Hi, the assembly-cell customers want a five-finger robot hand on its own forearm, to bolt onto arms they already have. It has to use ordinary tools: hold a screwdriver and, at the same time, pinch an M5 nut. They want one stock item that works as a left or a right hand. We'd build 200 a year, and I want each to cost under 6,000 dollars in parts and labour.

It should stay close to human size: at most 430 mm from the arm's face to the straight fingertips, forearm under 100 mm thick (supply plug aside), palm under 110 mm wide and 35 mm thick at the knuckles, 2.2 kg in all. Each digit must press with 11 N at a straight tip and carry 0.6 kg there; a wrapped grip must hold a 3 kg tool. A finger should close fully in half a second. We need a sense of touch in every fingertip.

The arm has an ISO 9409-1-50-4-M6 flange: four M6 on a 50 mm circle, a 31.5 mm centring bore and a 6 mm dowel. The cable is a five-pole L-coded M12 with 24 V for motors, 24 V for logic, a return and RS-485. Plan on 160 W rated. We also want a USB-C service port. When the arm's stop circuit cuts motor power, someone must be able to push the fingers open by hand. Customers must be able to change one failed drive without disturbing the others. It works indoors and dry, with nothing loose outside to snag.

## Design

**What the brief asks of the joints**

A finger of human size reaches about 99 mm from its knuckle, so 11 N at the tip needs 11 × 0.099 = 1.09 N m there. Holding a screwdriver while pinching a nut means that thumb and index must move apart from the other three fingers.

**Decisions**

1. **One hand that closes to both faces.** Left and right versions would be two stock items. Instead every finger bends equally to both sides of straight, and the palm's working faces are alike. A return spring would give power one way only, so each drive pulls both ways.

2. **Sixteen joints, eight drives.** One motor per joint needs sixteen 19 mm gearheads. The eight more add 8 × 83 g = 0.67 kg to a hand that already weighs nearly 2 kg, against 2.2, and double the dearest bought part. So the thumb gets three drives, the index two and each other finger one. These three outer fingers curl on one fixed path, and no finger spreads.

3. **Motors in the forearm, cords to the fingers.** Eight gearheads side by side are 152 mm wide, and two layers are 38 mm thick; neither fits the palm. A link is only 16 × 13 mm. In the forearm the motors stand upright on a 52 mm circle, with 0.9 mm between gearheads.

4. **Spool and gearing.** At the 5.6 mm drum of a joint, 1.09 N m takes 194 N. Guide pulley, sheath and idler should leave 0.99 × 0.80 × 0.96 = 76% of the pull, so the spool must give 255 N. At 5 mm radius that is 1.28 N m. A 16 mm motor with 243:1 gives 8.6 mN m × 243 × 0.65 = 1.36 N m, of which I count on 1.35, at about 490°/s. Each steel spool runs in two ball bearings of its own, and the motor's flatted shaft floats in it, so the gearhead takes no side pull. The lower bearing sits in a 13 mm bore right through the bearing plate, on a retaining ring: with closed seats the plate would have to come off, and free all eight spools, to change one.

5. **Cords that pull against each other.** Two 0.8 mm Vectran braids lie in one groove of each spool; one winds on as the other winds off. At peak they carry 300 N of their 900, and their eye splices 190 N of 540. Steel-coil sheaths lead them through wrist and palm, and springs take up 4 mm of slack.

6. **Joints tied by ropes.** Crossed tungsten ropes turn each end joint 1:1 with the one before it. In the outer fingers another pair ties the middle joint to the knuckle at 4.5/5.6 = 0.8, so it reaches 72°.

7. **Links in two identical halves.** The joints' bushes sit in blind seats that face each other across 9.2 mm, where no drill fits in a one-piece fork. Each link is therefore split on its mid-plane, and its two halves are the same piece turned over: one program for both. A hardened 3 mm pin turns in dry PEEK bushes, which suit an open joint in a dry room. Three cords at 228 N press each bush of a finger joint with 3 × 228 / 2 / (3 × 3) = 38 MPa, of the 150 it bears. In the fingers, metal stops stand at ±92°.

8. **A thumb that passes through the palm.** To serve both faces, its root swings ±90° in a 22 mm slot set at 45°. A yoke holds the root; the cords to the thumb's other joints cross the swing axis on idlers.

9. **A flat frame in the palm's mid-plane.** A 6 mm plate of 7075 carries knuckles, thumb and sensor board. The covers carry only the grip. The knuckles stand 27 mm apart on an arc, so that curled fingertips draw together.

10. **A coupling that goes on the arm first.** The four M6 bolts lie under the boards and motors, out of reach once the hand is built. A separate coupling is bolted on, the hand drops over its 36 mm boss, and two cone-point screws lock it from outside.

11. **Skin and wiring.** The forearm shell is turned to a 1.5 mm wall to save mass, and slides on from below. The supply plug stands at the back of its foot. Sensor leads run inside the fingers, with coils in the palm that pay out as the joints bend.

**Making 200 a year**

- Milled 7075: links, knuckles, palm frame, yoke, thumb root, spool cage, bearing plate, motor plates. Tooling for castings would serve too few pieces.
- Turned: posts and pulleys in 7075, adjusters in brass, spools in 42CrMo4 (then broached and ground).
- Turned and milled: arm coupling in 7075; base flange, wrist plate and forearm shell in 6061. The collar is turned and drilled, the palm shells are milled, both in 6061. All but the wrist plate are anodised.
- Printed PA12: the two pad carriers, whose curved shells with bosses need no mould.
- Moulded NBR: pads, sleeves, fingertip caps, port cover. These have to be soft and follow curved faces.
- Sheath springs are coiled from spring steel, and the three boards are FR4.
- Bought: gearmotors with encoders, bearings, retaining rings, bushes, pins, cords, ropes, touch sensors, connectors.

**Assembly and service**

1. Build each digit from the tip: bushes, cords and rope ends into the halves, sleeve over the closed link, pin into the hub, next link closed over that. Tension the ropes; draw on sensor and cap.
2. Join wrist plate, collar, palm frame and board, then screw on the digits.
3. Thread the cords through the spool cage and screw it to the wrist's column.
4. Screw the bearing plate under the cage, with the cords hanging through its bores. Wind each spool, push it up through the plate, and shut it in with its retaining ring.
5. Fit each gearmotor on its own plate from below, then posts, boards and base. With the base off, any one motor comes out while its cords stay strung.
6. Close the palm, slide on the shell, plug in the supply, and lock the hand to its coupling.

**Check against the brief**

- Left or right from one item: met; the fingers bend equally to both faces, and the thumb swings ±90°.
- Screwdriver and nut together: the drives allow it; to be tested.
- Length: met, 388 mm of 430. Forearm: met, 88 mm of 100. Palm: met, 99.5 mm wide of 110 and 28 mm thick of 35 at the knuckles.
- Mass: the first estimate is 1.75 kg, but adding up the pieces gives about 1.97 kg. Both are under 2.2; to be weighed.
- 11 N at a straight tip: not shown, to be tested. A finger has 205 N of cord pull for 194 at most, the thumb's bend 200 for 187 and its curl 192 for 179. That is 6 to 7% in hand, and it rests on estimated friction, without that of the joints' own bushes. That has to be added before release, and a shortfall needs a stronger gearmotor.
- 0.6 kg on a tip: met, 5.9 N × 99 / 5.6 = 104 N of the 205.
- 3 kg tool: 29.4 N over three fingers is 9.8 N each if it lies across them. Upright, only friction holds it, which has to be worked out and tested.
- Closing time: not shown until acceleration is added. The index takes 202° of spool at 490°/s, 0.41 s. The thumb takes 0.51 s if all three of its motions add up, a miss that calls for a faster gearmotor or a shorter path.
- 160 W: met at rated current, 8 × 0.8 A × 24 V + 5 W = 159 W. All eight motors at their 1 A peak draw 192 W, so the arm's supply must give 8 A for short spells; the customers have yet to say whether it can, else the controller must cap the sum.
- Flange: met, four M6 on 50 mm, 31.48 mm spigot, 6 mm dowel. M12 and RS-485: met, on five L-coded poles. USB-C: met, behind the port cover.
- Touch: met, one array in each tip.
- Pushed open without power: there are no brakes; the force it takes through 243:1 is to be calculated, then tested.
- Changing one drive: met for a gearmotor; the others stay in place, though their plugs must be drawn to take the base off, and I must ask whether the customers allow that. Met for a spool and its cords in the three outer fingers: the wound cords are 2 × 5.4 = 10.8 mm across and the bearing 13 mm, and both pass the plate's 13.02 mm bore. Not met for a spool and its cords in thumb and index, as said below.
- Nothing loose outside: met, apart from the supply cable; cords and leads run inside.
- Indoors and dry: met; the joints are open and have no seals.
- 6,000 dollars: not costed; quotes must settle it before release. Eight drives in place of sixteen, identical halves and printed carriers serve it.

**What I accept, and what must still change**

- Spools are only 12.5 cord diameters across, so the cords are wear parts, with a life still to be tested. To change one, its digit must be opened, and its gearmotor and retaining ring taken out; the spool then comes down through the bearing plate alone. In thumb and index, opening the digit slackens its other drives too, so there the need to change one drive alone is missed. Before release a way to free one cord of these two digits by itself has to be worked out; the model doesn't have it.
- A heavy load drops when motor power is cut, and can hurt someone. Brakes would resist the push that has to open the fingers, so the manual demands a guard on the customer's cell that keeps people from under the load, and a prop under the tool before anyone opens the fingers by hand. Whether their cells can have both is an open question to them.
- The joints have no sensors. The hand finds its stops at start-up and counts motor turns from there.
- There is no fan. The controller holds the motors' mean loss under 10 W, so full force on every digit cannot last. How long it can must be known before release.

design.py (build123d, millimetres) builds the pieces and their assembly, and ends with product, the parts list, where each made piece names the folder of its shop programs. Its other words: bodies: what moves as one, the first standing still; joins: how the copies of a body hold; joints: a tree, each at 0 in the pose drawn; stops: copies that meet at the end of a range; couples: gears, screws, belts and cables; cables: drawn only; order: each copy with the way it comes from, and how far; show: about six seconds of the product at work; prop: only held or worked on; yearly: how many are made in a year; spec: the ratings, loads, sizes and flows of such a product; drives: what moves each axis; tools: tool points with their payload. Part 1 of 3:

FILE: design.py
"""Two-sided five-finger tendon hand on a forearm that holds its eight drives.

Every digit bends to both faces of the palm. Each gearmotor turns a spool whose two cords pull against each other.
"""

from collections import defaultdict
from functools import cache
from math import acos, asin, ceil, cos, degrees, radians, sin, sqrt, tan

from build123d import *


# ---------------------------------------------------------------- threads, cords and joint hardware
PITCH = {1.6: 0.35, 2: 0.4, 2.5: 0.45, 3: 0.5, 4: 0.7, 5: 0.8, 12: 1}
CLEAR = {1.6: 1.8, 2: 2.2, 2.5: 2.7, 3: 3.4, 4: 4.5, 5: 5.3, 6: 6.6, 12: 12.2}
HEAD = {1.6: 3, 2: 3.8, 2.5: 4.5, 3: 5.5, 4: 7, 6: 10}  # ISO 4762
KEY = {1.6: 1.5, 2: 1.5, 2.5: 2, 3: 2.5, 4: 3}
SUNK_HEAD, SUNK_SEAT = 4.48, 4.6  # ISO 10642 M2 and its countersink
LEAD_IN = 0.3
CORD, LINER, SHEATH = 0.8, 1.15, 2  # low-creep Vectran braid of 900 N, in a tube of PTFE-filled PEEK, in a steel coil
CORD_HOLE, SHEATH_SEAT, SEAT_DEPTH = 1.2, 2.1, 3
# In the digits each cord ends in a locked eye splice, its tail buried for 16, that is glued over a bollard of the hub. The splice is 1.1 thick and
# holds 540 N. The cord reaches it over 68 degrees of drum that it never leaves and a round nose; 190 N of a peak pull are left there
BOLLARD_D, BAY_R, NOSE_R, HEEL_R = 2.2, 2.2, 2.2, 0.8
# A coupling rope has a ball swaged on one end, and on the other a threaded stud by which it is tensioned
BALL, BALL_POCKET, BALL_SLOT = 2, 2.1, 1.05
STUD_L, STUD_THREAD, STUD_OUT, STUD_WAY, STUD_SLOT, STUD_NUT_AF, STUD_NUT_H = 11, 8, 3, 1.7, 0.3, 3.2, 1.3  # ISO 4032 M1.6
PIN, PIN_LENGTH, DOWEL_LENGTH = 3, 14, 8  # ISO 8734, hardened
PIN_BORE, SLIP_BORE = 2.98, 3.02  # press and slip fits
# Dry PEEK bushes, ISO 2795 3 x 4.5 x 3. Three cords at peak pull press them with 40 MPa (a root idler's with 54), of the 150 that they bear
BUSH_D, BUSH_L, BUSH_SEAT, BUSH_FLANGE_D, BUSH_FLANGE_T, END_PLAY = 4.5, 3, 4.48, 7.5, 0.75, 0.05
SHORT_BUSH_L, FLANGED_BUSH_L = 2, 3.5

# ---------------------------------------------------------------- forearm skin
BASE_R, BELLY_R, WRIST_R = 36.5, 44, 32
BELLY_Z, SEAM_Z, WRIST_Z = 90, 142, 180
SEAM_EDGE, SEAM_GAP = 0.3, 0.3
SKIN, LIP = 1.5, 2.5
SPIGOT_R, SPIGOT_BORE_R, SPIGOT_H = 38.1, 37.1, 3.5  # the shell's spigot in the collar
SKIRT_R, FOOT_H = 34.3, 21.5  # the shell's thick foot
PORT_Z, PORT_W, PORT_H, STRAP_W, STRAP_END, COVER_PROUD, COVER_EDGE = 35, 19, 10, 5, 20.5, 1, 0.7
COVER_LIP, COVER_WALL, COVER_BARB, BARB_L, BARB_ARC = 1.5, 1.5, 0.4, 1.2, 12
TETHER_Z, TETHER_D, TETHER_HEAD, TETHER_L = 24.5, 2.5, 3.8, 2  # the mushroom that keeps the strap on the shell
MARK_W, MARK_H, MARK_DEPTH = 1, 3, 0.4  # the zero notch in the shell's lower rim

# ---------------------------------------------------------------- base
ISO_FACE_R, ISO_CIRCLE_R, ISO_SPIGOT_D, ISO_DOWEL = 31.5, 25, 31.48, 6  # the tool's side of ISO 9409-1-50-4-M6; the spigot is 31.5 h7
MOUNT_FOOT, MOUNT_Z, MOUNT_TOP, MOUNT_BOSS_R, MOUNT_BORE_R = 0.3, 3, 16, 18, 13  # MOUNT_Z: the face that lies on the arm
VEE_R, VEE_Z, VEE_FLOOR = 16, 11, 0.8
LOCK_Z, LOCK_TIP, LOCK_L, LOCK_ANGLES = 11.7, 0.5, 16, (20, 160)  # two cone points on the groove's upper flank draw the hand down
FLANGE_R, FLANGE_RIM_Z, FLANGE_Z, FLANGE_TOP, FLANGE_BORE_R = 35.3, 6, 7, 18, 18.02
BOLT_ROOM_Z, POST_SEAT_Z, POST_ROOM, MOUNT_DOWEL = 13.5, 15.3, 8, 10
SOCKET_Z, SOCKET_AF, SOCKET_FACE, SOCKET_SPOT, SOCKET_BACK, SOCKET_ROOM = 12.7, 13, 37.1, 17, 28, 15.6  # M12, at the back
LEAD_WAY, LEAD_FLOOR = 10, 10
# JST PHD, two rows at 2, 3 A a contact: an upright socket and its keyed plug
PHD_PITCH, PHD_END, PHD_W, PHD_H, PHD_WALL, PHD_DEPTH, PHD_MATED, PHD_KEY = 2, 1.9, 5, 6.5, 0.5, 5, 8, 1.6
INLET, INLET_POLES, MOTOR_POLES, SUPPLY_WIRE, MOTOR_LEAD = (0, -6.5), 12, 8, 1.3, 0.8  # the inlet hangs under the driver board, over the flange's bore
SHELL_SCREW_ANGLES, SHELL_SCREW_R = (65, 115), 38

# ---------------------------------------------------------------- forearm frame and drives
BOARD_T, BOARD_HOLE_R, BOSS_D, DRIVER_Z, STANDOFF = 1.6, 24, 6, 20, 10
CONTROL_Z = DRIVER_Z + BOARD_T + STANDOFF
DRIVER_R, POST_NOTCH_R, CONTROL_R, PLUG_R = 33, 3.5, 27, 28
PLUG_WAY, PLUG_WAY_R, PLUG_WAY_CORNER = 11.5, 24.3, 1  # the controller's notches, through which the motors' plugs come and go
USB_EDGE, USB_TONGUE, LINK_EDGE_Y, LINK_TONGUE, LINK_PLUG = 36, 13, 35, 11, (0, 31.2)
HEADER_Y, HEADER_POLES, HEADER_PITCH, HEADER_W = 11.2, 13, 1.27, 3.4  # two stacking headers of two rows
POST_AF, POST_STUD, POST_TAP, POST_R, POST_FOOT_D, POST_FOOT_L, RELIEF = 6, 7.5, 9, 32.5, 5.5, 4.5, 1.5
MOTOR_D, MOTOR_L, GEARHEAD_D, GEARHEAD_L, MOTOR_R, MOTOR_PILOT, MOTOR_SCREW_R = 16, 68, 19, 28, 26, 7, 7.5
SHAFT_D, SHAFT_L, SHAFT_AF, SHAFT_FLATS, SHAFT_PLAY = 4, 9.5, 3, 5.5, 0.06  # the shaft floats in the spool, and gives it torque only
FLAT_LEAD_IN = 0.5
MOTOR_ANGLES = [22.5 + 45 * k for k in range(8)]
PLATE_Z, PLATE_T, PLATE_R, PLATE_BORE, DECK_T = 106, 2.5, 36.5, 21, 7.5
DECK_Z = PLATE_Z + PLATE_T + DECK_T
# Each gearmotor has a plate of its own: half of its outline about the shaft, its spigot, and the circle of the screws inside the ring of motors
PLATE_OUTLINE, PLATE_SPIGOT, PLATE_SPIGOT_H, PLATE_SCREW_R = [(-15, 4.3), (-6, 7.5), (4, 7.5), (10.4, 3)], 12.99, 1.5, 13.6
NOTCH_ANGLE, NOTCH_R, NOTCH_W = 101, 35.5, 4.2  # the palm's cable lies in the rims
# Bore, outside, width, inner ring and relief. A peak pull puts 200 N on the 686ZZ and 120 N on the 684ZZ, half of their static ratings.
LOWER_BEARING, UPPER_BEARING = (6, 13, 5, 8.2, 11.5), (4, 9, 4, 5.6, 7.5)
LOWER_JOURNAL, LOWER_SEAT, UPPER_JOURNAL, UPPER_SEAT = 6, 13.02, 3.99, 8.99  # k5 in H7 and g5 in N7: one ring of each is tight, the other slides on
RETAINER_D, RETAINER_BORE, RETAINER_T = 13.6, 11.4, 0.6  # the ring under each lower bearing; with it out, the spool comes down alone
SPOOL_R, SPOOL_FOOT, SPOOL_FLOAT, BROACH_Z, CHIP_ROOM = 5, -5.5, 0.1, -0.3, 0.6  # SPOOL_R: to the middle of the cord
SHOULDER_R, NECK_R, BARREL_Z0, BARREL_Z1 = 3.8, 2.6, 0.3, 9.9
# Both cords lie in one right-hand groove; one winds on as the other winds off, and two turns of each never run off.
FURROW_PITCH, FURROW_FLOOR, FURROW_DEPTH, FURROW_ANGLE, SPOOL_TURNS = 1, 0.45, 0.3, 60, 2.75
KNOT_D, KNOT_DEPTH, KNOT_HOLE, KNOT_MOUTH, CORD_Z = 2.6, 3.2, 1, 2.2, (BARREL_Z0 + BARREL_Z1) / 2
KNOT_ZS = [CORD_Z - side * FURROW_PITCH * (SPOOL_TURNS + 0.25) for side in (1, -1)]
# Drawn-cup needle bearings HK0306, greased; a peak pull loads them with 424 N, half of their static rating.
NEEDLE_D, NEEDLE_W, NEEDLE_SEAT = 6.5, 6, 6.48
GUIDE_R, GUIDE_RIM_R, GUIDE_HUB_R, GUIDE_W, GUIDE_RIM, GUIDE_GAP = 5, 5.7, 4.2, 2.6, 0.55, 6.4  # GUIDE_R: to the middle of the cord
GUIDE_Z, GUIDE_PIN = CORD_Z + GUIDE_R, 24
LEG_R, LEG_SIDE, LEG_W, SHORT_LEG_W, LEG_Z = MOTOR_R * cos(radians(22.5)), MOTOR_R * sin(radians(22.5)), 9, 6, 6.5
CAGE_R, CAGE_H, CAGE_T, CAGE_BORE_R, CAGE_TAP = PLATE_R, 21.5, 5, 12.3, 5.5
CAGE_SCREW, CAGE_DOWEL, CAGE_DOWEL_D, LONG_DOWEL = (34.2, -1.9), (34.2, 2.3), 2.5, 10  # in a long leg's foot
CAGE_TOP, CAGE_HUB_R, LEG_FACE = DECK_Z + CAGE_H, LEG_R - SPOOL_R - GUIDE_GAP / 2, 36.2
ADJUSTER_AF, ADJUSTER_HEAD, ADJUSTER_SEAT, ADJUSTER_HOLE, ADJUSTER_THREAD = 4, 7, 6, 1.4, 7.5
ADJUSTER_LIFT = 1.5  # of its head above the cage; it is set from 0 to 5, and a nylon patch on its thread keeps it so
# A spring lifts each sheath off its seat when the cord is slack, and so takes up 4 of stretch; a pull of 5 N seats the sheath.
SPRING_D, SPRING_WIRE, SPRING_COILS, SPRING_FREE, SPRING_FITTED, SPRING_SEAT, CRIMP_D, CRIMP_L = 3, 0.4, 12, 11.5, 7.5, 2, 3.2, 2.5
COLUMN_R, COLUMN_BORE, COLUMN_FLOOR, COLUMN_SCREW_R, COLUMN_TAP = 12, 18, 12, 8, 8.5
WRIST_PLATE_R, WRIST_RIM_T, WRIST_SPIGOT_R, WRIST_SPIGOT_H = 29.8, 4, 25, 4
COLLAR_SCREW_R, WAY_R0, WAY_R1, WAY_Y, WAY_CORNER = 27.8, 12.5, 23.8, 5.5, 2.1
FRAME_SCREW_X, FRAME_SINK, FRAME_FOOT_X = (-21, -15, 15, 21), 5, 24

# ---------------------------------------------------------------- palm; z counts from the wrist seam
# z, thumb edge, far edge, half thickness, fullness of the section (0.552 is an ellipse)
PALM_ROWS = [(0, -32, 32, 32, 0.552), (18, -39, 41.5, 28.5, 0.64), (36, -43.5, 47, 25, 0.71), (54, -46, 50, 20.5, 0.77),
             (72, -47, 52, 16.5, 0.8), (90, -47, 52.5, 14.5, 0.82), (108, -46.5, 52.5, 14, 0.82)]
SLANT, PAD_EDGE_Z = 45, 37  # the line between shell and pad, and the thumb's slot
FAN_X, FAN_Z, FAN_R, FAN_STEP = 4, -12, 125, 12.5  # the knuckles stand on an arc
FAN = [FAN_STEP * (k - 1.5) for k in range(4)]
CROWN_R, CROWN_HALF, CROWN_ROUND = 116, 13.5, 7
PAD_T, CARRIER_T, CARRIER_GAP = 1.5, 2.2, 0.3
RIB_CENTRE, RIB_FIRST, RIB_LAST, RIB_PITCH, RIB_GAP, RIB_DEPTH = (-22, -5), 46, 116, 2, 0.8, 0.3
ROOT_X, ROOT_Z = -29, 40
SLOT_W, SLOT_END, SLOT_CORNER = 22, 13, 2.1  # round corners
FRAME_T, SHELL_WALL = 6, 1.6
SHELL_SCREWS, SHELL_SEAT = [(-26.5, 8.5), (20, 9)], 15  # from the back
CARRIER_SCREWS, CARRIER_SEAT, CARRIER_BOSS = [(-13.5, 79), (27, 80), (36, 44)], 8.5, 7.5  # from the back
PALM_BOARD, PALM_BOARD_W, PALM_BOARD_H, PALM_BOARD_T, PALM_BOARD_HOLE = (10, 62), 44, 22, 1, 19
PALM_PLUGS = [(-9, 6), (-9, -6), (0, -6), (9, -6), (9, 6), (0, 6)]  # thumb, four fingers and the controller
PLUG_WINDOW, SHEATH_WINDOW, WINDOW_CORNER = (30, 19), [(-6, 8), (13, 8), (20, 43), (5, 43)], 3.1  # in the frame
YOKE_T, YOKE_BASE, YOKE_W, YOKE_ARM_T, YOKE_NOSE, YOKE_NOSE_W = 16, 7, 30, 8, 3.2, 25.2
EAR_L, EAR_W, EAR_T, SWING_PIN = 8, 7.5, 3, 28
YOKE_FACE, FLUTE_X, FLUTE_D = -11.4, -12.2, 2.6  # four flutes face the comb's slots

# ---------------------------------------------------------------- links; x along the link, z along its joints' axes
FIRST, MIDDLE, TIP, THUMB_LINK, ROOT = 40, 27, 32, 36, 23.5
LINK_W, LINK_T, LINK_EDGE, CHEEK_T, LINK_WALL = 16, 13, 2, 2, 1.2
HUB_R, HORN_X, MOUTH = 6.5, 5.5, 9  # a cheek ends in two horns; the fork's mouth lies MOUTH before its axis
DRUM_R, KNUCKLE_DRUM_R = 5.6, 4.5  # to the middle of the cord
IDLER_W, IDLER_R, IDLER_RIM = 3.6, 6.3, 0.3
DRUM_Z, DISC_Z0, DISC_Z1, FORK_Z, CHEEK_Z = 1.9, 3, 4.4, 4.6, LINK_W / 2 - CHEEK_T
BUSH_Z = DISC_Z1 + END_PLAY  # the bushes' ends take a joint's thrust
BOLLARD_R, THUMB_BOLLARD_R, BOLLARD_ANGLE = 4.5, 4.8, 138  # in the part of a drum that the working cord never covers
CURL_Z, CURL_Y = 1.4, 5  # a curl cord's lane, and the rebate in the first link's wall along which it runs straight
HUB_BALL, BALL_LEDGE_Y = (DRUM_R + (BALL_SLOT - CORD) / 2, -4.2), -1.2  # the knuckle's rope leaves the middle hub on a tangent
SADDLE_X, SADDLE_LEAD_R, STUD_Y, STUD_Z, STUD_DEPTH = -9.4, 6.3, 5, 5, 10.5  # a saddle turns that rope, and the sensor's lead, toward the palm
TIP_DRUM_Z0, TIP_DRUM_Z1, TIP_DRUM_BORE_R, TIP_LANE_R = 3.9, 5.85, 4.25, 6.8  # the tip's drums lie in line with the first link's
ROPE_LEAN, LUG_AT, LUG_T, LUG_W, NUT_SLOT, NUT_FLOOR = 17, 15, 2, 4.4, 2.1, 2.4  # after a dead turn the rope runs to a lug on the tang
RIB_T, RIB_GAP_R, RIB_ANGLE = 2.6, 0.7, 210  # a fixed drum's ball lies behind the gap between drum and rib
STOP_R, STOP_W, STOP_H, STOP_ARC, STOP_ANGLE, STOP_PLAY = 3.3, 1.4, 1.2, 10, -50, 0.1  # a tooth on each cheek runs in a groove of the hub
FLANK_X, DISC_END, SHOULDER_X, LAND_X = 7, 8.5, 10, 11.6
LINK_SCREWS = {FIRST: (16.2, 3.3), THUMB_LINK: (16.2, 3.3), MIDDLE: (13.4, 4.3)}
LAND_WALL, SCREW_SEAT_Z, LINK_TAP = 1.7, 6.2, 4.4  # LAND_WALL: from a screw's axis to the channel
PEG_D, PEG_H, PEG_STEP = 1.5, 0.8, 3.2
RAMP, RAMP_W, RAMP_DEPTH = [(4.6, -3.45), (DISC_END, -2.4)], 1.6, 0.5  # the knuckle's rope dips past the first link's hub
TIP_GROOVE, TANG_X0, TANG_T, TIP_SCREW, TIP_SEAT_Z = 1.8, 8.3, 9, (10.2, 2.1), 2.8
TANG_TAPER_X, TANG_APEX, TANG_NOSE, TANG_BLEND = 17, 34, 2.5, 8
KNUCKLE_FOOT, KNUCKLE_EAR, KNUCKLE_EAR_T, KNUCKLE_SCREW, EAR_Z, EAR_HOLE_Z = 17, 7, 2.5, (-11.6, 2), 3.4, 5.7
EAR_ROOT, SEAT_CHAMFER = 1.6, 1  # the radius of the relief at the ear's root, and the chamfer on the frame's edge
KNUCKLE_WAYS = [(4.75, 1.4), (-4.75, 2.3)]  # y, z of the two sheath seats
WIRE, LEAD_Z, LEAD_Y, LINER_FLOOR, LINER_RUN_OUT = 0.6, 5.7, 1.75, 5, 1.1  # the touch sensor's lead, and the rebate in a knuckle for its liner
SLEEVE_W, SLEEVE_T, SLEEVE_EDGE, SLEEVE_LIP, SWEEP_R, TONGUE_W = 18.4, 16, 4.5, 0.5, 8.9, 11.4
SLIT_END, SLIT_Z, TONGUE_CORNER = 6.2, 1.3, 4  # the cords' and the lead's way past the middle sleeve's tongues
STRETCH = 0.2  # a side; sleeves and caps are stretched on, and come off to open a link
FIRST_SLEEVE, MIDDLE_SLEEVE, THUMB_SLEEVE = (FLANK_X + 1, FIRST - 10.5), (1, MIDDLE - 10.5), (FLANK_X, THUMB_LINK - 10)
# x, half thickness, half width, fullness
CAP_ROWS = [(3.5, 8.2, 8.6, 0.76), (11, 8.1, 8.4, 0.76), (18, 7.6, 8.1, 0.75), (24, 6.6, 7.6, 0.72), (28, 5.1, 6.4, 0.68),
            (30.7, 2.9, 4, 0.6), (TIP, 0.8, 1.1, 0.552)]
CAP_PAD = [(2, 7.7), (11, 7.55), (18, 7.05), (24, 6.05), (31, 3.8)]  # x and half thickness over the two pads
NUT_ROOM, NUT_ROOM_END = (6.6, 12.6), 22.5
CAP_GROOVES, CAP_GROOVE_W, CAP_GROOVE_DEPTH = (6.5, 9), 0.6, 0.3
SENSOR_X, SENSOR_W, SENSOR_T, SENSOR_TAB = 10, 6, 0.8, 13  # the array lies over both pads and the nose
COMB_R, COMB_W, COMB_PITCH, COMB_SLOT, COMB_FLOOR, ROOT_FORK_X = 11, 19.2, 4.1, 2.4, 10, 14
COMB_SLOTS = [COMB_PITCH * (k - 1.5) for k in range(4)]
SWING_DRUM_R, SWING_DRUM_W, ROOT_IDLER_W, ROOT_WAIST = 7.5, 1.1, 2.3, 16
ROOT_END, SWING_BOLLARD_R, SWING_BOLLARD_ANGLE = COMB_W / 2 + SWING_DRUM_W, 9.3, -100
LEAD_LANE, ROOT_WIRE, ROOT_WIRE_D = 0.8, (-5.45, 5.5), 1.05  # the outer slots are wider by a lane for the sensor's lead; y, z of its hole
HUB_LANE, FORK_LANE, CURL_LANE, ROPE_LANE = (DRUM_Z + DISC_Z0) / 2, (FORK_Z + CHEEK_Z) / 2, CURL_Z / 2, 2.3
# Between the root's idlers and the crossed drums of the bend, each cord passes an eyelet that lies in the planes of both: its y and z
EYELET_D, EYELET_L, EYELET_BORE, EYELET_MOUTH, EYELET_SEAT = 3, 5, 1.2, 2.4, 3.05
EYELETS = [(side * y, side * z) for side in (1, -1) for y, z in ((CURL_LANE + CORD / 2, COMB_SLOTS[1] + CORD / 2), (HUB_LANE, COMB_SLOTS[3] - CORD / 2))]
SWING_STOP_R, STOP_PIN, STOP_PIN_L, SWING_GROOVE = 5.3, 2, 6, 1.9  # a pin in each arm of the yoke runs in a groove of the root
RIDGE_X1 = ROOT - 3.2  # shoulders in the root's fork stop the wedge on the thumb's hub
THUMB_BOSS_R, THUMB_STOP_FROM = 3, 2.5  # the boss round the bush turns clear of them; how far from the axis a flank begins to bear
THUMB_DISC_Z1, THUMB_END_PLAY = CHEEK_Z - 0.2, 0.1
YOKE_WAYS = [(side * DRUM_R, side * z) for side in (1, -1) for z in (COMB_SLOTS[1], COMB_SLOTS[3], (COMB_W + SWING_DRUM_W) / 2)]
YOKE_WIRE = (3.8, COMB_SLOTS[3] + (COMB_SLOT + LEAD_LANE) / 2)

TRAVEL, THUMB_BEND_TRAVEL = 92, 47  # to the stops; at work the controller stays 2 short of them
COUPLING = KNUCKLE_DRUM_R / DRUM_R
FINGERS = {"index": (-32, -49), **{name: (angle, angle * COUPLING) for name, angle in (("middle", 80), ("ring", 79), ("little", 80))}}
THUMB_SWING, THUMB_BEND, THUMB_CURL = -48, 0, 33
GRASP_AT, GRASP_LEAN, HANDLE_D, HANDLE_L, FERRULE_L, BLADE_L = (53, -28, 263), 7, 27, 96, 18, 93  # the screwdriver
PINCH_AT, PINCH_WAY = (-45, 68, 296.8), (0.2, 0, 1)  # the nut between thumb and index

DIAGONAL = dict(x_dir=(-cos(radians(SLANT)), 0, sin(radians(SLANT))), z_dir=(sin(radians(SLANT)), 0, cos(radians(SLANT))))
PAD_EDGE = Plane((0, 0, PAD_EDGE_Z), **DIAGONAL)
SLOT = Plane((ROOT_X, 0, ROOT_Z), **DIAGONAL)  # x along the slot, y to the front, z along the swing axis
KNUCKLES = [Pos(FAN_X, 0, FAN_Z) * Rot(0, a, 0) * Location(Plane((0, 0, FAN_R), (0, 0, 1), (1, 0, 0))) for a in FAN]
FLIP = Rot(180, 0, 0)
CUT = Mode.SUBTRACT
ON_BASE, UNDER = (Align.CENTER, Align.CENTER, Align.MIN), (Align.CENTER, Align.CENTER, Align.MAX)


def polar(r, angle):
    return r * cos(radians(angle)), r * sin(radians(angle))


def ring(r, count, start=0):
    return [polar(r, start + 360 * k / count) for k in range(count)]


def turned_by(point, angle):
    c, s = polar(1, angle)
    return point[0] * c - point[1] * s, point[0] * s + point[1] * c


def on_palm(frame, along, across):
    """x and z in the palm of a point in the slot's or a knuckle's frame."""
    p = (Location(frame) * Pos(along, 0, across)).position
    return p.X, p.Z


def facing(points, z, up=1):
    return [Plane((x, y, z), (1, 0, 0), (0, 0, up)) for x, y in points]


def radial(r, angles, z):
    """Places round the z axis that look outward."""
    return [Plane((*polar(r, a), z), z_dir=(*polar(1, a), 0)) for a in angles]


def span(x0, x1, y0, y1):
    return Polygon((x0, y0), (x1, y0), (x1, y1), (x0, y1), align=None)


def revolved(profile):
    with BuildPart() as body:
        with BuildSketch(Plane.XZ):
            with BuildLine():
                Polyline(profile, close=True)
            make_face()
        revolve()
    return body.part


@cache
def bore(d, depth, mouth=None):
    """The room of a hole below z = 0, with a lead-in or countersink that is `mouth` across."""
    r, top = d / 2, (mouth or d + 2 * LEAD_IN) / 2
    return revolved([(0, 0), (top, 0), (r, r - top), (r, -depth), (0, -depth)])


@cache
def drilled(d, depth):
    """The room of a hole below z = 0, with the drill's point."""
    return revolved([(0, 0), (d / 2, 0), (d / 2, -depth), (0, -depth - d / 2 / tan(radians(118 / 2)))])


@cache
def reamed(d, depth):
    """The room of a blind reamed hole, with its drill 0.5 deeper."""
    r, end = d / 2 - 0.1, -depth - 0.5
    return bore(d, depth) + revolved([(0, 0), (r, 0), (r, end), (0, end - r * tan(radians(20)))])


@cache
def tapped(d, depth):
    """The room of a blind thread below z = 0, with its tap drill two pitches deeper."""
    r, core, end = d / 2, (d - PITCH[d]) / 2, depth + 2 * PITCH[d]
    return revolved([(0, 0), (r, 0), (r, -depth), (core, -depth), (core, -end), (0, -end)])


def prism(af, height):
    with BuildPart() as bar:
        with BuildSketch():
            RegularPolygon(af / 2, 6, major_radius=False)
        extrude(amount=height)
    return bar.part


# ================================================================ forearm
def barrel_r(z, wall=0):
    """The forearm's radius: two arcs that meet at its belly."""
    run, drop = (BELLY_Z, BELLY_R - BASE_R) if z < BELLY_Z else (WRIST_Z - BELLY_Z, BELLY_R - WRIST_R)
    arc = (run**2 + drop**2) / (2 * drop)
    return BELLY_R - arc + sqrt((arc - wall) ** 2 - (z - BELLY_Z) ** 2)


def barrel_arcs(z0, z1, wall=0):
    stops = [z0, BELLY_Z, z1] if z0 < BELLY_Z < z1 else [z0, z1]
    for a, b in zip(stops, stops[1:]):
        ThreePointArc(*[(barrel_r(z, wall), z) for z in (a, (a + b) / 2, b)])


def barrel_point(z, wall=0):
    return barrel_r(z, wall), z


def barrel(wall):
    """The forearm's body about the port, `wall` under its skin."""
    with BuildPart() as body:
        with BuildSketch(Plane.XZ):
            with BuildLine():
                barrel_arcs(0, BELLY_Z, wall)
                Polyline(barrel_point(0, wall), (0, 0), (0, BELLY_Z), barrel_point(BELLY_Z, wall))
            make_face()
        revolve()
    return body.part


def port_outline(inset):
    with BuildSketch(Plane.XZ) as outline:
        with Locations((0, PORT_Z)):
            SlotOverall(PORT_W - 2 * inset, PORT_H - 2 * inset)
    return outline.sketch


SHELL_FOOT = [barrel_point(SEAM_EDGE), (BASE_R - SEAM_EDGE, 0), (SKIRT_R, 0), (SKIRT_R, FLANGE_RIM_Z), (FLANGE_R + 0.1, FLANGE_RIM_Z),
              (FLANGE_R + 0.1, FOOT_H - 0.5), (FLANGE_R + 0.6, FOOT_H), barrel_point(FOOT_H, SKIN)]
SHELL_TOP = [barrel_point(SEAM_Z - 6, SKIN), (SPIGOT_BORE_R, SEAM_Z - 1), (SPIGOT_BORE_R, SEAM_Z + SPIGOT_H),
             (SPIGOT_R - LEAD_IN, SEAM_Z + SPIGOT_H), (SPIGOT_R, SEAM_Z + SPIGOT_H - LEAD_IN), (SPIGOT_R, SEAM_Z),
             (barrel_r(SEAM_Z) - SEAM_EDGE, SEAM_Z), barrel_point(SEAM_Z - SEAM_EDGE)]


def make_forearm_shell():
    with BuildPart() as shell:
        with BuildSketch(Plane.XZ):
            with BuildLine():
                Polyline(SHELL_FOOT)
                barrel_arcs(SHELL_FOOT[-1][1], SHELL_TOP[0][1], SKIN)
                Polyline(SHELL_TOP)
                barrel_arcs(SHELL_FOOT[0][1], SHELL_TOP[-1][1])
            make_face()
        revolve()
        extrude(port_outline(COVER_LIP), BELLY_R, mode=CUT)
        with BuildSketch(Plane.XZ.offset(BASE_R - MARK_DEPTH)):
            SlotOverall(2 * MARK_H, MARK_W, rotation=90)
        extrude(amount=SKIN, mode=CUT)
        for d, angles, z in ((TETHER_D, [-90], TETHER_Z), (CLEAR[5], LOCK_ANGLES, LOCK_Z), (CLEAR[12], [90], SOCKET_Z)):
            with Locations(radial(BELLY_R, angles, z)):
                Hole(d / 2, BELLY_R / 2)
        with Locations(radial(SOCKET_FACE, [90], SOCKET_Z)):
            Cylinder(SOCKET_SPOT / 2, 2 * SKIN, align=ON_BASE, mode=CUT)
        with Locations(radial(SHELL_SCREW_R + 1, SHELL_SCREW_ANGLES, LOCK_Z)):
            add(bore(CLEAR[2], BELLY_R / 2, SUNK_SEAT + 2), mode=CUT)
    return shell.part


COLLAR_Z0, COLLAR_SEAT = SEAM_Z + SEAM_GAP, SEAM_Z + SPIGOT_H + 0.5
COLLAR_FOOT = [barrel_point(COLLAR_Z0 + SEAM_EDGE), (barrel_r(COLLAR_Z0) - SEAM_EDGE, COLLAR_Z0), (SPIGOT_R + 0.05 + LEAD_IN, COLLAR_Z0),
               (SPIGOT_R + 0.05, COLLAR_Z0 + LEAD_IN), (SPIGOT_R + 0.05, COLLAR_SEAT), barrel_point(COLLAR_SEAT, SKIN)]
COLLAR_TOP = [barrel_point(WRIST_Z - LIP, SKIN), (WRIST_SPIGOT_R + 0.05, WRIST_Z - LIP), (WRIST_SPIGOT_R + 0.05, WRIST_Z),
              (WRIST_R - SEAM_EDGE, WRIST_Z), barrel_point(WRIST_Z - SEAM_EDGE)]


def make_collar():
    with BuildPart() as collar:
        with BuildSketch(Plane.XZ):
            with BuildLine():
                Polyline(COLLAR_FOOT)
                barrel_arcs(COLLAR_SEAT, WRIST_Z - LIP, SKIN)
                Polyline(COLLAR_TOP)
                barrel_arcs(COLLAR_FOOT[0][1], COLLAR_TOP[-1][1])
            make_face()
        revolve()
        with Locations(facing(ring(COLLAR_SCREW_R, 4, 45), WRIST_Z)):
            add(bore(CLEAR[2], LIP, SUNK_SEAT), mode=CUT)
    return collar.part


def make_port_cover():
    with BuildPart() as cover:
        with BuildSketch(Plane.XZ):
            with Locations((0, PORT_Z)):
                SlotOverall(PORT_W, PORT_H)
            with Locations((0, (PORT_Z + STRAP_END) / 2)):
                SlotOverall(PORT_Z - STRAP_END, STRAP_W, rotation=90)
        extrude(amount=BELLY_R)
        add(barrel(-COVER_PROUD), mode=Mode.INTERSECT)
        fillet(cover.faces().sort_by(Axis.Y)[0].edges(), COVER_EDGE)
        add(barrel(0), mode=CUT)
        add(extrude(port_outline(COVER_LIP), BELLY_R, mode=Mode.PRIVATE) & barrel(-COVER_PROUD / 2))  # the plug
        add(barrel(SKIN + BARB_L), mode=CUT)
        extrude(port_outline(COVER_LIP + COVER_WALL), barrel_r(PORT_Z, COVER_PROUD), mode=CUT)
        with BuildSketch(Plane.XZ.rotated((0, 0, -90 - BARB_ARC / 2))):  # a ramped barb on each long edge
            for side in (1, -1):
                edge = PORT_Z + side * (PORT_H / 2 - COVER_LIP)
                corners = [(edge - side * COVER_BARB, SKIN), (edge + side * COVER_BARB, SKIN), (edge - side * 0.1, SKIN + BARB_L - 0.1)]
                Polygon(*[barrel_point(z, wall) for z, wall in corners][::side], align=None)
        revolve(revolution_arc=BARB_ARC)
        with Locations(radial(barrel_r(TETHER_Z, SKIN + 0.3), [-90], TETHER_Z)):
            add(revolved([(0, SKIN + 0.8), (TETHER_D / 2, SKIN + 0.8), (TETHER_D / 2, 0), (TETHER_HEAD / 2, 0), (TETHER_HEAD / 2, -0.5),
                          (TETHER_D / 4, -TETHER_L), (0, -TETHER_L)]))
    return cover.part


ARM_BOLTS, ARM_DOWEL, POSTS = ring(ISO_CIRCLE_R, 4, 45), (0, -ISO_CIRCLE_R), ring(POST_R, 4, 45)
VEE_HALF = VEE_FLOOR / 2 + MOUNT_BOSS_R - VEE_R
MOUNT_UNDERSIDE = [(ISO_SPIGOT_D / 2 - LEAD_IN, MOUNT_FOOT), (ISO_SPIGOT_D / 2, MOUNT_FOOT + LEAD_IN), (ISO_SPIGOT_D / 2, MOUNT_Z),
                   (ISO_FACE_R - 0.5, MOUNT_Z), (ISO_FACE_R, MOUNT_Z + 0.5)]
MOUNT_VEE = [(MOUNT_BOSS_R, VEE_Z + VEE_HALF), (VEE_R, VEE_Z + VEE_FLOOR / 2), (VEE_R, VEE_Z - VEE_FLOOR / 2), (MOUNT_BOSS_R, VEE_Z - VEE_HALF)]
MOUNT_BOSS = [(MOUNT_BOSS_R - 0.8, MOUNT_TOP), (MOUNT_BOSS_R, MOUNT_TOP - 0.8), *MOUNT_VEE, (MOUNT_BOSS_R, FLANGE_Z),
              (ISO_FACE_R - LEAD_IN, FLANGE_Z), (ISO_FACE_R, FLANGE_Z - LEAD_IN)]


def make_arm_coupling():
    """It is bolted to the arm first, with four M6; the hand then goes over its boss, and is locked from outside."""
    with BuildPart() as coupling:
        with BuildSketch(Plane.XZ):
            Polygon((MOUNT_BORE_R, MOUNT_FOOT), *MOUNT_UNDERSIDE, *MOUNT_BOSS[::-1], (MOUNT_BORE_R, MOUNT_TOP), align=None)
        revolve()
        with Locations(ARM_BOLTS):
            Hole(CLEAR[6] / 2)
        with Locations(facing([ARM_DOWEL], FLANGE_Z)):
            add(bore(ISO_DOWEL - 0.02, FLANGE_Z), mode=CUT)
        with BuildSketch(Plane.XY.offset(LEAD_FLOOR)):  # the supply lead's way
            span(-LEAD_WAY / 2, LEAD_WAY / 2, 0, ISO_FACE_R)
        extrude(amount=MOUNT_TOP, mode=CUT)
    return coupling.part


FLANGE_RIM = [(FLANGE_R - 0.5, FLANGE_RIM_Z), (FLANGE_R, FLANGE_RIM_Z + 0.5), (FLANGE_R, FLANGE_TOP)]
FLANGE_INSIDE = [(ISO_FACE_R + 0.3, FLANGE_RIM_Z), (ISO_FACE_R + 0.3, FLANGE_Z), (FLANGE_BORE_R + 0.5, FLANGE_Z), (FLANGE_BORE_R, FLANGE_Z + 0.5),
                 (FLANGE_BORE_R, FLANGE_TOP)]
BOSS_TAP, SHELL_SCREW_TAP, FLANGE_DOWEL_DEPTH = 5.5, 6.5, MOUNT_FOOT + MOUNT_DOWEL + 0.7 - FLANGE_Z


def make_base_flange():
    with BuildPart() as flange:
        with BuildSketch(Plane.XZ):
            Polygon(*FLANGE_RIM, *FLANGE_INSIDE[::-1], align=None)
        revolve()
        with BuildSketch(Plane.XY.offset(FLANGE_TOP)):
            with PolarLocations(BOARD_HOLE_R, 4):
                Circle(BOSS_D / 2)
        extrude(amount=DRIVER_Z - FLANGE_TOP)
        with Locations(facing(ring(BOARD_HOLE_R, 4), DRIVER_Z)):
            add(tapped(2.5, BOSS_TAP), mode=CUT)
        with Locations(ARM_BOLTS):  # room for the bolts' heads
            Cylinder(HEAD[6] / 2 + 0.5, BOLT_ROOM_Z, align=ON_BASE, mode=CUT)
        with BuildSketch():  # the seats of the posts' screws, and the supply lead's way
            with PolarLocations(POST_R + POST_ROOM / 2, 4, 45):
                SlotCenterToCenter(POST_ROOM, POST_ROOM)
            span(-LEAD_WAY / 2, LEAD_WAY / 2, 0, FLANGE_R)
        extrude(amount=POST_SEAT_Z, mode=CUT)
        with BuildSketch():  # the socket comes up this notch with the shell
            with Locations((0, SOCKET_BACK - 0.5 + SOCKET_ROOM / 2)):
                RectangleRounded(SOCKET_ROOM, SOCKET_ROOM, 2.6)
        extrude(amount=FLANGE_TOP, mode=CUT)
        with Locations(POSTS):
            Hole(CLEAR[3] / 2)
        with Locations(facing([ARM_DOWEL], FLANGE_Z, -1)):
            add(reamed(ISO_DOWEL + 0.02, FLANGE_DOWEL_DEPTH), mode=CUT)
        with Locations(radial(FLANGE_R, LOCK_ANGLES, LOCK_Z)):
            Hole(5 / 2, FLANGE_R - MOUNT_BORE_R)
        with Locations(radial(FLANGE_R, SHELL_SCREW_ANGLES, LOCK_Z)):
            add(tapped(2, SHELL_SCREW_TAP), mode=CUT)
    return flange.part


def stud_profile(d, length):
    """A stud below z = 0, from its relief to its chamfered end."""
    core, edge = d / 2 - 0.7 * PITCH[d], 0.7 * PITCH[d]
    return [(core, 0), (core, -RELIEF), (d / 2, -RELIEF), (d / 2, edge - length), (core, -length)]


def stud(d, length):
    return revolved([(0, 0), *stud_profile(d, length), (0, -length)])


POST = DECK_Z - DECK_T - FLANGE_TOP


def make_post():
    with BuildPart() as post:
        Cylinder(POST_FOOT_D / 2, POST_FOOT_L, align=ON_BASE)
        with Locations((0, 0, POST_FOOT_L)):
            add(prism(POST_AF, POST - POST_FOOT_L))
        with Locations(facing([(0, 0)], POST, -1)):
            add(stud(4, POST_STUD))
        with Locations(facing([(0, 0)], 0, -1)):
            add(tapped(3, POST_TAP), mode=CUT)
    return post.part


MOTORS, MOTOR_SCREWS = [polar(MOTOR_R, a) for a in MOTOR_ANGLES], ring(MOTOR_SCREW_R, 2)
PLATE_SCREWS = ring(PLATE_SCREW_R, 16, MOTOR_ANGLES[0] / 2)
PLATE_HOLES = [(PLATE_SCREWS[0][0] - MOTOR_R, side * PLATE_SCREWS[0][1]) for side in (1, -1)]
CAGE_DOWELS, CAGE_SCREWS = [turned_by(CAGE_DOWEL, 180 * k) for k in range(2)], [turned_by(CAGE_SCREW, 90 * k) for k in range(4)]
COLUMN_SCREWS, COLUMN_DOWELS = ring(COLUMN_SCREW_R, 4, 45), ring(COLUMN_SCREW_R, 2)


def notched_disc(r):
    with BuildSketch() as outline:
        Circle(r)
        with PolarLocations(NOTCH_R + NOTCH_W / 2, 1, NOTCH_ANGLE):
            SlotCenterToCenter(NOTCH_W, NOTCH_W, mode=CUT)
    return outline.sketch


def make_motor_plate():
    """It goes up with its gearmotor, which is turned by hand until the shaft's flats find the spool's; both screws are driven from below."""
    with BuildPart() as plate:
        with BuildSketch() as outline:
            Polygon(*[(x, -y) for x, y in PLATE_OUTLINE], *PLATE_OUTLINE[::-1], align=None)
            fillet(outline.vertices(), 1.5)
        extrude(amount=PLATE_T)
        with Locations((0, 0, PLATE_T)):
            Cylinder(PLATE_SPIGOT / 2, PLATE_SPIGOT_H, align=ON_BASE)
        chamfer(plate.edges().group_by(Axis.Z)[-1], LEAD_IN)
        Hole(MOTOR_PILOT / 2 + 0.01)
        with Locations(facing(MOTOR_SCREWS, PLATE_T)):
            add(bore(CLEAR[2], PLATE_T, SUNK_SEAT), mode=CUT)
            Cylinder(SUNK_SEAT / 2 + 0.1, 2 * PLATE_SPIGOT_H, align=ON_BASE, mode=CUT)  # the heads' way past the spigot
        with Locations(PLATE_HOLES):
            Hole(CLEAR[2.5] / 2)
    return plate.part


def bearing_seat(d, sizes, depth):
    """The room below z = 0 for a bearing, with the relief for its inner ring down to `depth`."""
    _, _, width, _, relief = sizes
    return bore(d, width) + bore(relief, depth)


def lower_seat():
    """The room below z = 0 for a spool's lower bearing, its retaining ring and the motor plate's spigot, in line in one bore."""
    r, groove, top = LOWER_SEAT / 2, RETAINER_D / 2 + 0.02, -LOWER_BEARING[2]
    floor = top - RETAINER_T - 0.05
    return revolved([(0, 0), (r + LEAD_IN, 0), (r, -LEAD_IN), (r, top), (groove, top), (groove, floor), (r, floor),
                     (r, LEAD_IN - DECK_T), (r + LEAD_IN, -DECK_T), (0, -DECK_T)])


def make_bearing_plate():
    with BuildPart() as plate:
        extrude(notched_disc(PLATE_R), DECK_T)
        Hole(PLATE_BORE / 2)
        with Locations(facing(MOTORS, DECK_T)):
            add(lower_seat(), mode=CUT)
        for points, d in ((POSTS, 4), (PLATE_SCREWS, 2.5), (CAGE_SCREWS, CLEAR[2.5])):
            with Locations(points):
                Hole(d / 2)
        with Locations(facing(CAGE_DOWELS, DECK_T)):
            add(bore(CAGE_DOWEL_D - 0.02, DECK_T), mode=CUT)
    return plate.part


LEGS = [Rot(0, 0, a + 22.5) for a in MOTOR_ANGLES]
ADJUSTERS = [turned_by((LEG_R + side * SPOOL_R, GUIDE_R), a + 22.5) for a in MOTOR_ANGLES for side in (1, -1)]
GUIDE_PINS = [leg * Pos(LEG_FACE, 0, GUIDE_Z) * Rot(0, 90, 0) for leg in LEGS]
WEB_Z, CAGE_DOWEL_DEPTH = CAGE_H - CAGE_T, LONG_DOWEL - DECK_T + 1


def make_spool_cage():
    """Each pair of guide pulleys stands between the hub, a short leg and a long one. A pin is driven on through, into the hub's bore, to change them."""
    with BuildPart() as cage:
        with BuildSketch():
            Circle(CAGE_HUB_R)
            Circle(CAGE_BORE_R, mode=CUT)
            with Locations([leg * Pos(LEG_FACE, 0) for leg in LEGS]):
                RectangleRounded(LEG_FACE - LEG_R - SPOOL_R - GUIDE_GAP / 2, LEG_W, 0.5, align=(Align.MAX, Align.CENTER))
        extrude(amount=WEB_Z)
        with BuildSketch(Plane.XY.offset(LEG_Z)):
            with Locations([leg * Pos(LEG_R, 0) for leg in LEGS]):
                RectangleRounded(2 * SPOOL_R - GUIDE_GAP, SHORT_LEG_W, 0.5)
        extrude(amount=WEB_Z - LEG_Z)
        extrude(notched_disc(CAGE_R).moved(Pos(0, 0, WEB_Z)), CAGE_T)
        with Locations(GUIDE_PINS):
            add(bore(PIN_BORE, GUIDE_PIN + 1), mode=CUT)
        with Locations(facing(MOTORS, WEB_Z, -1)):
            add(bearing_seat(UPPER_SEAT, UPPER_BEARING, CAGE_T), mode=CUT)
        with Locations(facing(CAGE_DOWELS, 0, -1)):
            add(reamed(CAGE_DOWEL_D + 0.02, CAGE_DOWEL_DEPTH), mode=CUT)
        with Locations(facing(CAGE_SCREWS, 0, -1)):
            add(tapped(2.5, CAGE_TAP), mode=CUT)
        with Locations(facing(ADJUSTERS, CAGE_H)):
            Hole(3 / 2, CAGE_T)
        with Locations(COLUMN_SCREWS):
            Hole(CLEAR[4] / 2)
        with Locations(facing(COLUMN_DOWELS, CAGE_H)):
            add(bore(PIN_BORE, CAGE_T), mode=CUT)
    return cage.part


FURROW_R, SPOOL_NECK_Z, SPOOL_END = SPOOL_R - CORD / 2, WEB_Z - SPOOL_FLOAT, CAGE_H - 0.5
BARREL_R = FURROW_R + FURROW_DEPTH
SPOOL_TOP = [(UPPER_JOURNAL / 2 - LEAD_IN, SPOOL_END), (UPPER_JOURNAL / 2, SPOOL_END - LEAD_IN), (UPPER_JOURNAL / 2, SPOOL_NECK_Z),
             (NECK_R, SPOOL_NECK_Z), (NECK_R, BARREL_Z1), (BARREL_R, BARREL_Z1)]
SPOOL_BOTTOM = [(LOWER_JOURNAL / 2 - LEAD_IN, SPOOL_FOOT), (LOWER_JOURNAL / 2, SPOOL_FOOT + LEAD_IN), (LOWER_JOURNAL / 2, 0), (SHOULDER_R, 0),
                (SHOULDER_R, BARREL_Z0), (BARREL_R, BARREL_Z0)]
FURROW_ZS = [CORD_Z + FURROW_PITCH * (k - 0.5) for k in range(-5, 6)]  # where each turn of the groove begins


def two_flats(d, af):
    with BuildSketch() as section:
        Circle(d / 2)
        Rectangle(af, d, mode=Mode.INTERSECT)
    return section.sketch


def spool_bore():
    return two_flats(SHAFT_D + 2 * SHAFT_PLAY, SHAFT_AF + SHAFT_PLAY)


def furrow_turn():
    height = FURROW_DEPTH + 0.1
    floor, mouth = FURROW_FLOOR / 2, FURROW_FLOOR / 2 + height * tan(radians(FURROW_ANGLE / 2))
    with BuildPart() as turn:
        with BuildLine():
            Helix(FURROW_PITCH, FURROW_PITCH, FURROW_R)
        with BuildSketch(Plane.XZ):
            Polygon((FURROW_R, -floor), (FURROW_R + height, -mouth), (FURROW_R + height, mouth), (FURROW_R, floor), align=None)
        sweep(is_frenet=True)
    return turn.part

def make_spool():
    turn = furrow_turn()
    with BuildPart() as spool:
        with BuildSketch(Plane.YZ):
            Polygon((0, SPOOL_FOOT), *SPOOL_BOTTOM, *SPOOL_TOP[::-1], (0, SPOOL_END), align=None)
        revolve()
        for z in FURROW_ZS:
            add(turn.moved(Pos(0, 0, z)), mode=CUT)
        with Locations(facing([(0, 0)], SPOOL_FOOT, -1)):
            add(bore(SHAFT_AF, BROACH_Z + CHIP_ROOM - SPOOL_FOOT, SHAFT_D + 2 * LEAD_IN), mode=CUT)
        extrude(spool_bore().moved(Pos(0, 0, SPOOL_FOOT)), BROACH_Z - SPOOL_FOOT, mode=CUT)
        for z in KNOT_ZS:  # each cord is knotted in a counterbore; its two dead turns leave the knot a sixth of the pull
            with Locations(radial(BARREL_R, [0], z)):
                add(drilled(KNOT_D, KNOT_DEPTH), mode=CUT)
            with Locations(radial(BARREL_R, [180], z)):
                add(bore(KNOT_HOLE, 2 * BARREL_R, KNOT_MOUTH), mode=CUT)
    return spool.part


def make_adjuster():
    with BuildPart() as adjuster:
        add(prism(ADJUSTER_AF, ADJUSTER_HEAD))
        add(stud(3, ADJUSTER_THREAD))
        with Locations((0, 0, ADJUSTER_HEAD)):
            CounterBoreHole(ADJUSTER_HOLE / 2, SHEATH_SEAT / 2, ADJUSTER_SEAT)
            Hole(SPRING_D / 2 + 0.05, SPRING_SEAT)
    return adjuster.part


def tube(d, hole, length):
    return revolved([(hole / 2, 0), (d / 2, 0), (d / 2, length), (hole / 2, length)])


def make_sheath_spring():
    return tube(SPRING_D, SPRING_D - 2 * SPRING_WIRE, SPRING_FITTED)


COLUMN_FOOT, WRIST_FOOT, FRAME_FOOT = CAGE_TOP - WRIST_Z, -LIP - WRIST_RIM_T, WRIST_SPIGOT_H - FRAME_SINK
COLUMN_DOWEL_DEPTH = DOWEL_LENGTH - CAGE_T + 1
WRIST_OUTSIDE = [(WRIST_SPIGOT_R - 0.5, WRIST_SPIGOT_H), (WRIST_SPIGOT_R, WRIST_SPIGOT_H - 0.5), (WRIST_SPIGOT_R, -LIP),
                 (WRIST_PLATE_R - LEAD_IN, -LIP), (WRIST_PLATE_R, -LIP - LEAD_IN)]
WRIST_COLUMN = [(COLUMN_R - LEAD_IN, COLUMN_FOOT), (COLUMN_R, COLUMN_FOOT + LEAD_IN), (COLUMN_R, WRIST_FOOT), (WRIST_PLATE_R, WRIST_FOOT)]


def make_wrist_plate():
    """Its column carries the hand down to the cage, and leaves the adjusters free all round."""
    with BuildPart() as plate:
        with BuildSketch(Plane.XZ):
            Polygon((0, COLUMN_FOOT), *WRIST_COLUMN, *WRIST_OUTSIDE[::-1], (0, WRIST_SPIGOT_H), align=None)
        revolve()
        with Locations((0, 0, COLUMN_FOOT + COLUMN_FLOOR)):
            Cylinder(COLUMN_BORE / 2, -2 * COLUMN_FOOT, align=ON_BASE, mode=CUT)
        with BuildSketch(Plane.XY.offset(WRIST_SPIGOT_H)):  # the palm frame stands in this groove
            Rectangle(2 * WRIST_PLATE_R, FRAME_T + 0.05)
        extrude(amount=-FRAME_SINK, mode=CUT)
        with BuildSketch(Plane.XY.offset(WRIST_FOOT)) as ways:  # the sheaths' ways
            Circle(WAY_R1)
            Circle(WAY_R0, mode=CUT)
            Rectangle(2 * WAY_R1, 2 * WAY_Y, mode=CUT)
            fillet(ways.vertices().filter_by(lambda v: abs(abs(v.Y) - WAY_Y) < 0.01), WAY_CORNER)
        extrude(amount=WRIST_SPIGOT_H - WRIST_FOOT, mode=CUT)
        with Locations([(x, 0) for x in FRAME_SCREW_X]):
            Hole(CLEAR[3] / 2)
        with PolarLocations(COLLAR_SCREW_R, 4, 45):
            Hole(2 / 2)
        with Locations(facing(COLUMN_SCREWS, COLUMN_FOOT, -1)):
            add(tapped(4, COLUMN_TAP), mode=CUT)
        with Locations(facing(COLUMN_DOWELS, COLUMN_FOOT, -1)):
            add(reamed(SLIP_BORE, COLUMN_DOWEL_DEPTH), mode=CUT)
    return plate.part


def board(outline, holes, hole_d, thickness):
    with BuildPart() as laminate:
        extrude(outline, thickness)
        with Locations(holes):
            Hole(hole_d / 2)
    return laminate.part


def make_driver_board():
    with BuildSketch() as outline:
        Circle(DRIVER_R)
        with Locations(POSTS):
            Circle(POST_NOTCH_R, mode=CUT)
    return board(outline.sketch, ring(BOARD_HOLE_R, 4), CLEAR[2.5], BOARD_T)


def make_controller_board():
    with BuildSketch() as outline:
        Circle(CONTROL_R)
        span(-USB_TONGUE / 2, USB_TONGUE / 2, -USB_EDGE, 0)
        span(-LINK_TONGUE / 2, LINK_TONGUE / 2, 0, LINK_EDGE_Y)
        with PolarLocations(PLUG_WAY_R + PLUG_WAY, 8, MOTOR_ANGLES[0]):
            RectangleRounded(2 * PLUG_WAY, PLUG_WAY, PLUG_WAY_CORNER, mode=CUT)
    return board(outline.sketch, ring(BOARD_HOLE_R, 4), CLEAR[2.5], BOARD_T)


def make_palm_board():
    with BuildSketch() as outline:
        RectangleRounded(PALM_BOARD_W, PALM_BOARD_H, 2)
    return board(outline.sketch, ring(PALM_BOARD_HOLE, 2), CLEAR[2], PALM_BOARD_T)


# ================================================================ palm
@cache
def palm_loft(wall=0):
    """The front half of the palm, `wall` under its skin."""
    with BuildPart() as palm:
        for z, x0, x1, half, full in PALM_ROWS:
            middle, y = (x0 + x1) / 2, wall - half
            with BuildSketch(Plane.XY.offset(z)):
                with BuildLine():
                    for x in (x0 + wall, x1 - wall):
                        Bezier((x, 0), (x, full * y), (middle + full * (x - middle), y), (middle, y))
                    Line((x0 + wall, 0), (x1 - wall, 0))
                make_face()
        loft()
    return palm.part


@cache
def pad_body(wall):
    """The palm above the pad's edge, rounded over under the knuckles and notched for them."""
    fan = Plane((FAN_X, 0, FAN_Z), (0, 0, 1), (-1, 0, 0))
    corner = (CROWN_R - wall, wall - CROWN_HALF)
    with BuildPart() as body:
        add(palm_loft(wall))
        with BuildSketch(fan) as crown:
            Polygon((0, 5), (0, -4 * CROWN_HALF), (CROWN_R / 2, wall - 2.2 * CROWN_HALF), corner, (corner[0], 5), align=None)
            fillet(crown.vertices().sort_by_distance(corner)[0], CROWN_ROUND - wall)
        revolve(axis=Axis(fan.origin, (0, 1, 0)), mode=Mode.INTERSECT)
        split(bisect_by=PAD_EDGE)
        if wall <= PAD_T:
            with Locations([knuckle * Pos(-KNUCKLE_FOOT / 2, 0, 0) for knuckle in KNUCKLES]):
                Box(KNUCKLE_FOOT, LINK_T + 0.5, LINK_W + 0.5, mode=CUT)
    return body.part


@cache
def ribbed_pad_body():
    with BuildSketch(Plane.XZ.offset(-1)) as rings:
        with Locations(RIB_CENTRE):
            for r in range(RIB_LAST, RIB_FIRST - 1, -RIB_PITCH):
                Circle(r + RIB_GAP / 2)
                Circle(r - RIB_GAP / 2, mode=CUT)
    grooves = extrude(rings.sketch, WRIST_R + 2, mode=Mode.PRIVATE).cut(palm_loft(RIB_DEPTH))
    return pad_body(0).cut(Compound(grooves.solids()))


@cache
def make_front_pad():
    with BuildPart() as pad:
        add(ribbed_pad_body())
        add(pad_body(PAD_T), mode=CUT)
    return pad.part


def towards(points, y, way):
    """Places on the palm at depth y that look along way * y."""
    return [Plane((x, y, z), (1, 0, 0), (0, way, 0)) for x, z in points]


def screw_wells():
    """The ways to the back carrier's screws."""
    with BuildPart() as wells:
        with Locations(towards(CARRIER_SCREWS, CARRIER_SEAT, 1)):
            Cylinder(HEAD[2.5] / 2 + 0.25, WRIST_R - CARRIER_SEAT, align=ON_BASE)
    return wells.part


def make_back_pad():
    with BuildPart() as pad:
        add(mirror(make_front_pad(), Plane.XZ, mode=Mode.PRIVATE))
        add(screw_wells(), mode=CUT)
    return pad.part


@cache
def carrier():
    with BuildPart() as bosses:
        with Locations(towards(CARRIER_SCREWS, -FRAME_T / 2, -1)):
            Cylinder(CARRIER_BOSS / 2, WRIST_R, align=ON_BASE)
    with BuildPart() as shell:
        add(pad_body(PAD_T))
        add(pad_body(PAD_T + CARRIER_T) - bosses.part, mode=CUT)
        split(bisect_by=PAD_EDGE.offset(CARRIER_GAP))
    return shell.part


def make_front_carrier():
    with BuildPart() as front:
        add(carrier())
        with Locations(towards(CARRIER_SCREWS, -FRAME_T / 2, 1)):
            Hole(3.5 / 2, 6.5)  # heat-set inserts M2.5
    return front.part


def make_back_carrier():
    with BuildPart() as back:
        add(mirror(carrier(), Plane.XZ, mode=Mode.PRIVATE))
        with Locations(towards(CARRIER_SCREWS, CARRIER_SEAT, 1)):
            Hole(3 / 2)
        add(screw_wells(), mode=CUT)
    return back.part


def slot_point(along, across):
    return on_palm(SLOT, along, across)


YOKE_BACK, WALL_BACK, YOKE_ROOM = -SLOT_END - YOKE_BASE, -SLOT_END - SHELL_WALL, YOKE_W / 2 + 0.2
SHELL_POCKETS = [
    (FRAME_T / 2, 2.1, [(-31, 4), (29.5, 4), (29.5, 30), slot_point(WALL_BACK, 26), slot_point(WALL_BACK, -YOKE_ROOM), (-33, 13)]),
    (YOKE_ARM_T / 2 + 0.1, 2.1, [slot_point(a, side * b) for side in (1, -1)
                                 for a, b in [(YOKE_BACK, YOKE_ROOM), (-0.5, YOKE_ROOM), (10, SLOT_W / 2 - 2)][::side]]),
    (YOKE_T / 2 + 0.1, 2.1, [slot_point(a, b) for a, b in ((YOKE_BACK - EAR_L - 3, YOKE_ROOM), (2.5 - SLOT_END, YOKE_ROOM),
                                                           (2.5 - SLOT_END, -YOKE_ROOM), (YOKE_BACK - EAR_L - 3, -YOKE_ROOM))]),
    (21, 3.1, [(-21.5, 4), (15.5, 4), (15.5, 40), slot_point(WALL_BACK, 26), slot_point(WALL_BACK, -7), (-25, 16), (-21.5, 12)]),
    (24, 3.1, [(-18, 4), (15.5, 4), (15.5, 29), (0, 32), (-10, 29), (-18, 20)])]


@cache
def palm_shell():
    with BuildPart() as shell:
        add(palm_loft())
        split(bisect_by=PAD_EDGE, keep=Keep.BOTTOM)
        with BuildSketch(Plane.XZ) as slot:
            Polygon(*[slot_point(a, b * SLOT_W / 2) for a, b in ((-SLOT_END, 1), (60, 1), (60, -1), (-SLOT_END, -1))], align=None)
            fillet(slot.vertices(), SLOT_CORNER)
        extrude(amount=WRIST_R, both=True, mode=CUT)
        for depth, corner, outline in SHELL_POCKETS:
            with BuildSketch(Plane.XZ):
                with BuildLine():
                    FilletPolyline(outline, radius=corner, close=True)
                make_face()
            extrude(amount=depth, both=True, mode=CUT)
        Cylinder(WRIST_SPIGOT_R + 0.1, 2 * WRIST_SPIGOT_H + 0.4, mode=CUT)
    return shell.part


SHELL_TAP = 8


def make_front_shell():
    with BuildPart() as front:
        add(palm_shell())
        with Locations(towards(SHELL_SCREWS, -FRAME_T / 2, 1)):
            add(tapped(3, SHELL_TAP), mode=CUT)
    return front.part


def make_back_shell():
    with BuildPart() as back:
        add(mirror(palm_shell(), Plane.XZ, mode=Mode.PRIVATE))
        with Locations(towards(SHELL_SCREWS, SHELL_SEAT, 1)):
            Hole(CLEAR[3] / 2)
            Cylinder(HEAD[3] / 2 + 0.25, WRIST_R, align=ON_BASE, mode=CUT)
    return back.part


EAR_X, YOKE_SCREW = -KNUCKLE_FOOT - KNUCKLE_EAR / 2, (YOKE_BACK - EAR_L / 2, (YOKE_W - EAR_W) / 2)
KNUCKLE_DOWELS = [on_palm(knuckle, EAR_X, EAR_HOLE_Z) for knuckle in KNUCKLES]
KNUCKLE_SCREWS = [on_palm(knuckle, EAR_X, -EAR_HOLE_Z) for knuckle in KNUCKLES]
YOKE_SCREWS = [slot_point(YOKE_SCREW[0], side * YOKE_SCREW[1]) for side in (1, -1)]
PALM_BOARD_SCREWS = [(PALM_BOARD[0] + x, PALM_BOARD[1]) for x, _ in ring(PALM_BOARD_HOLE, 2)]
FRAME_TAP = 5.5
FACET = (FAN_R - KNUCKLE_FOOT) * tan(radians(FAN_STEP / 2))
KNUCKLE_SEATS = [on_palm(KNUCKLES[3], -KNUCKLE_FOOT, LINK_W / 2 + 1), *[on_palm(k, -KNUCKLE_FOOT, -FACET) for k in KNUCKLES[:0:-1]],
                 on_palm(KNUCKLES[0], -KNUCKLE_FOOT, -LINK_W / 2 - 1)]
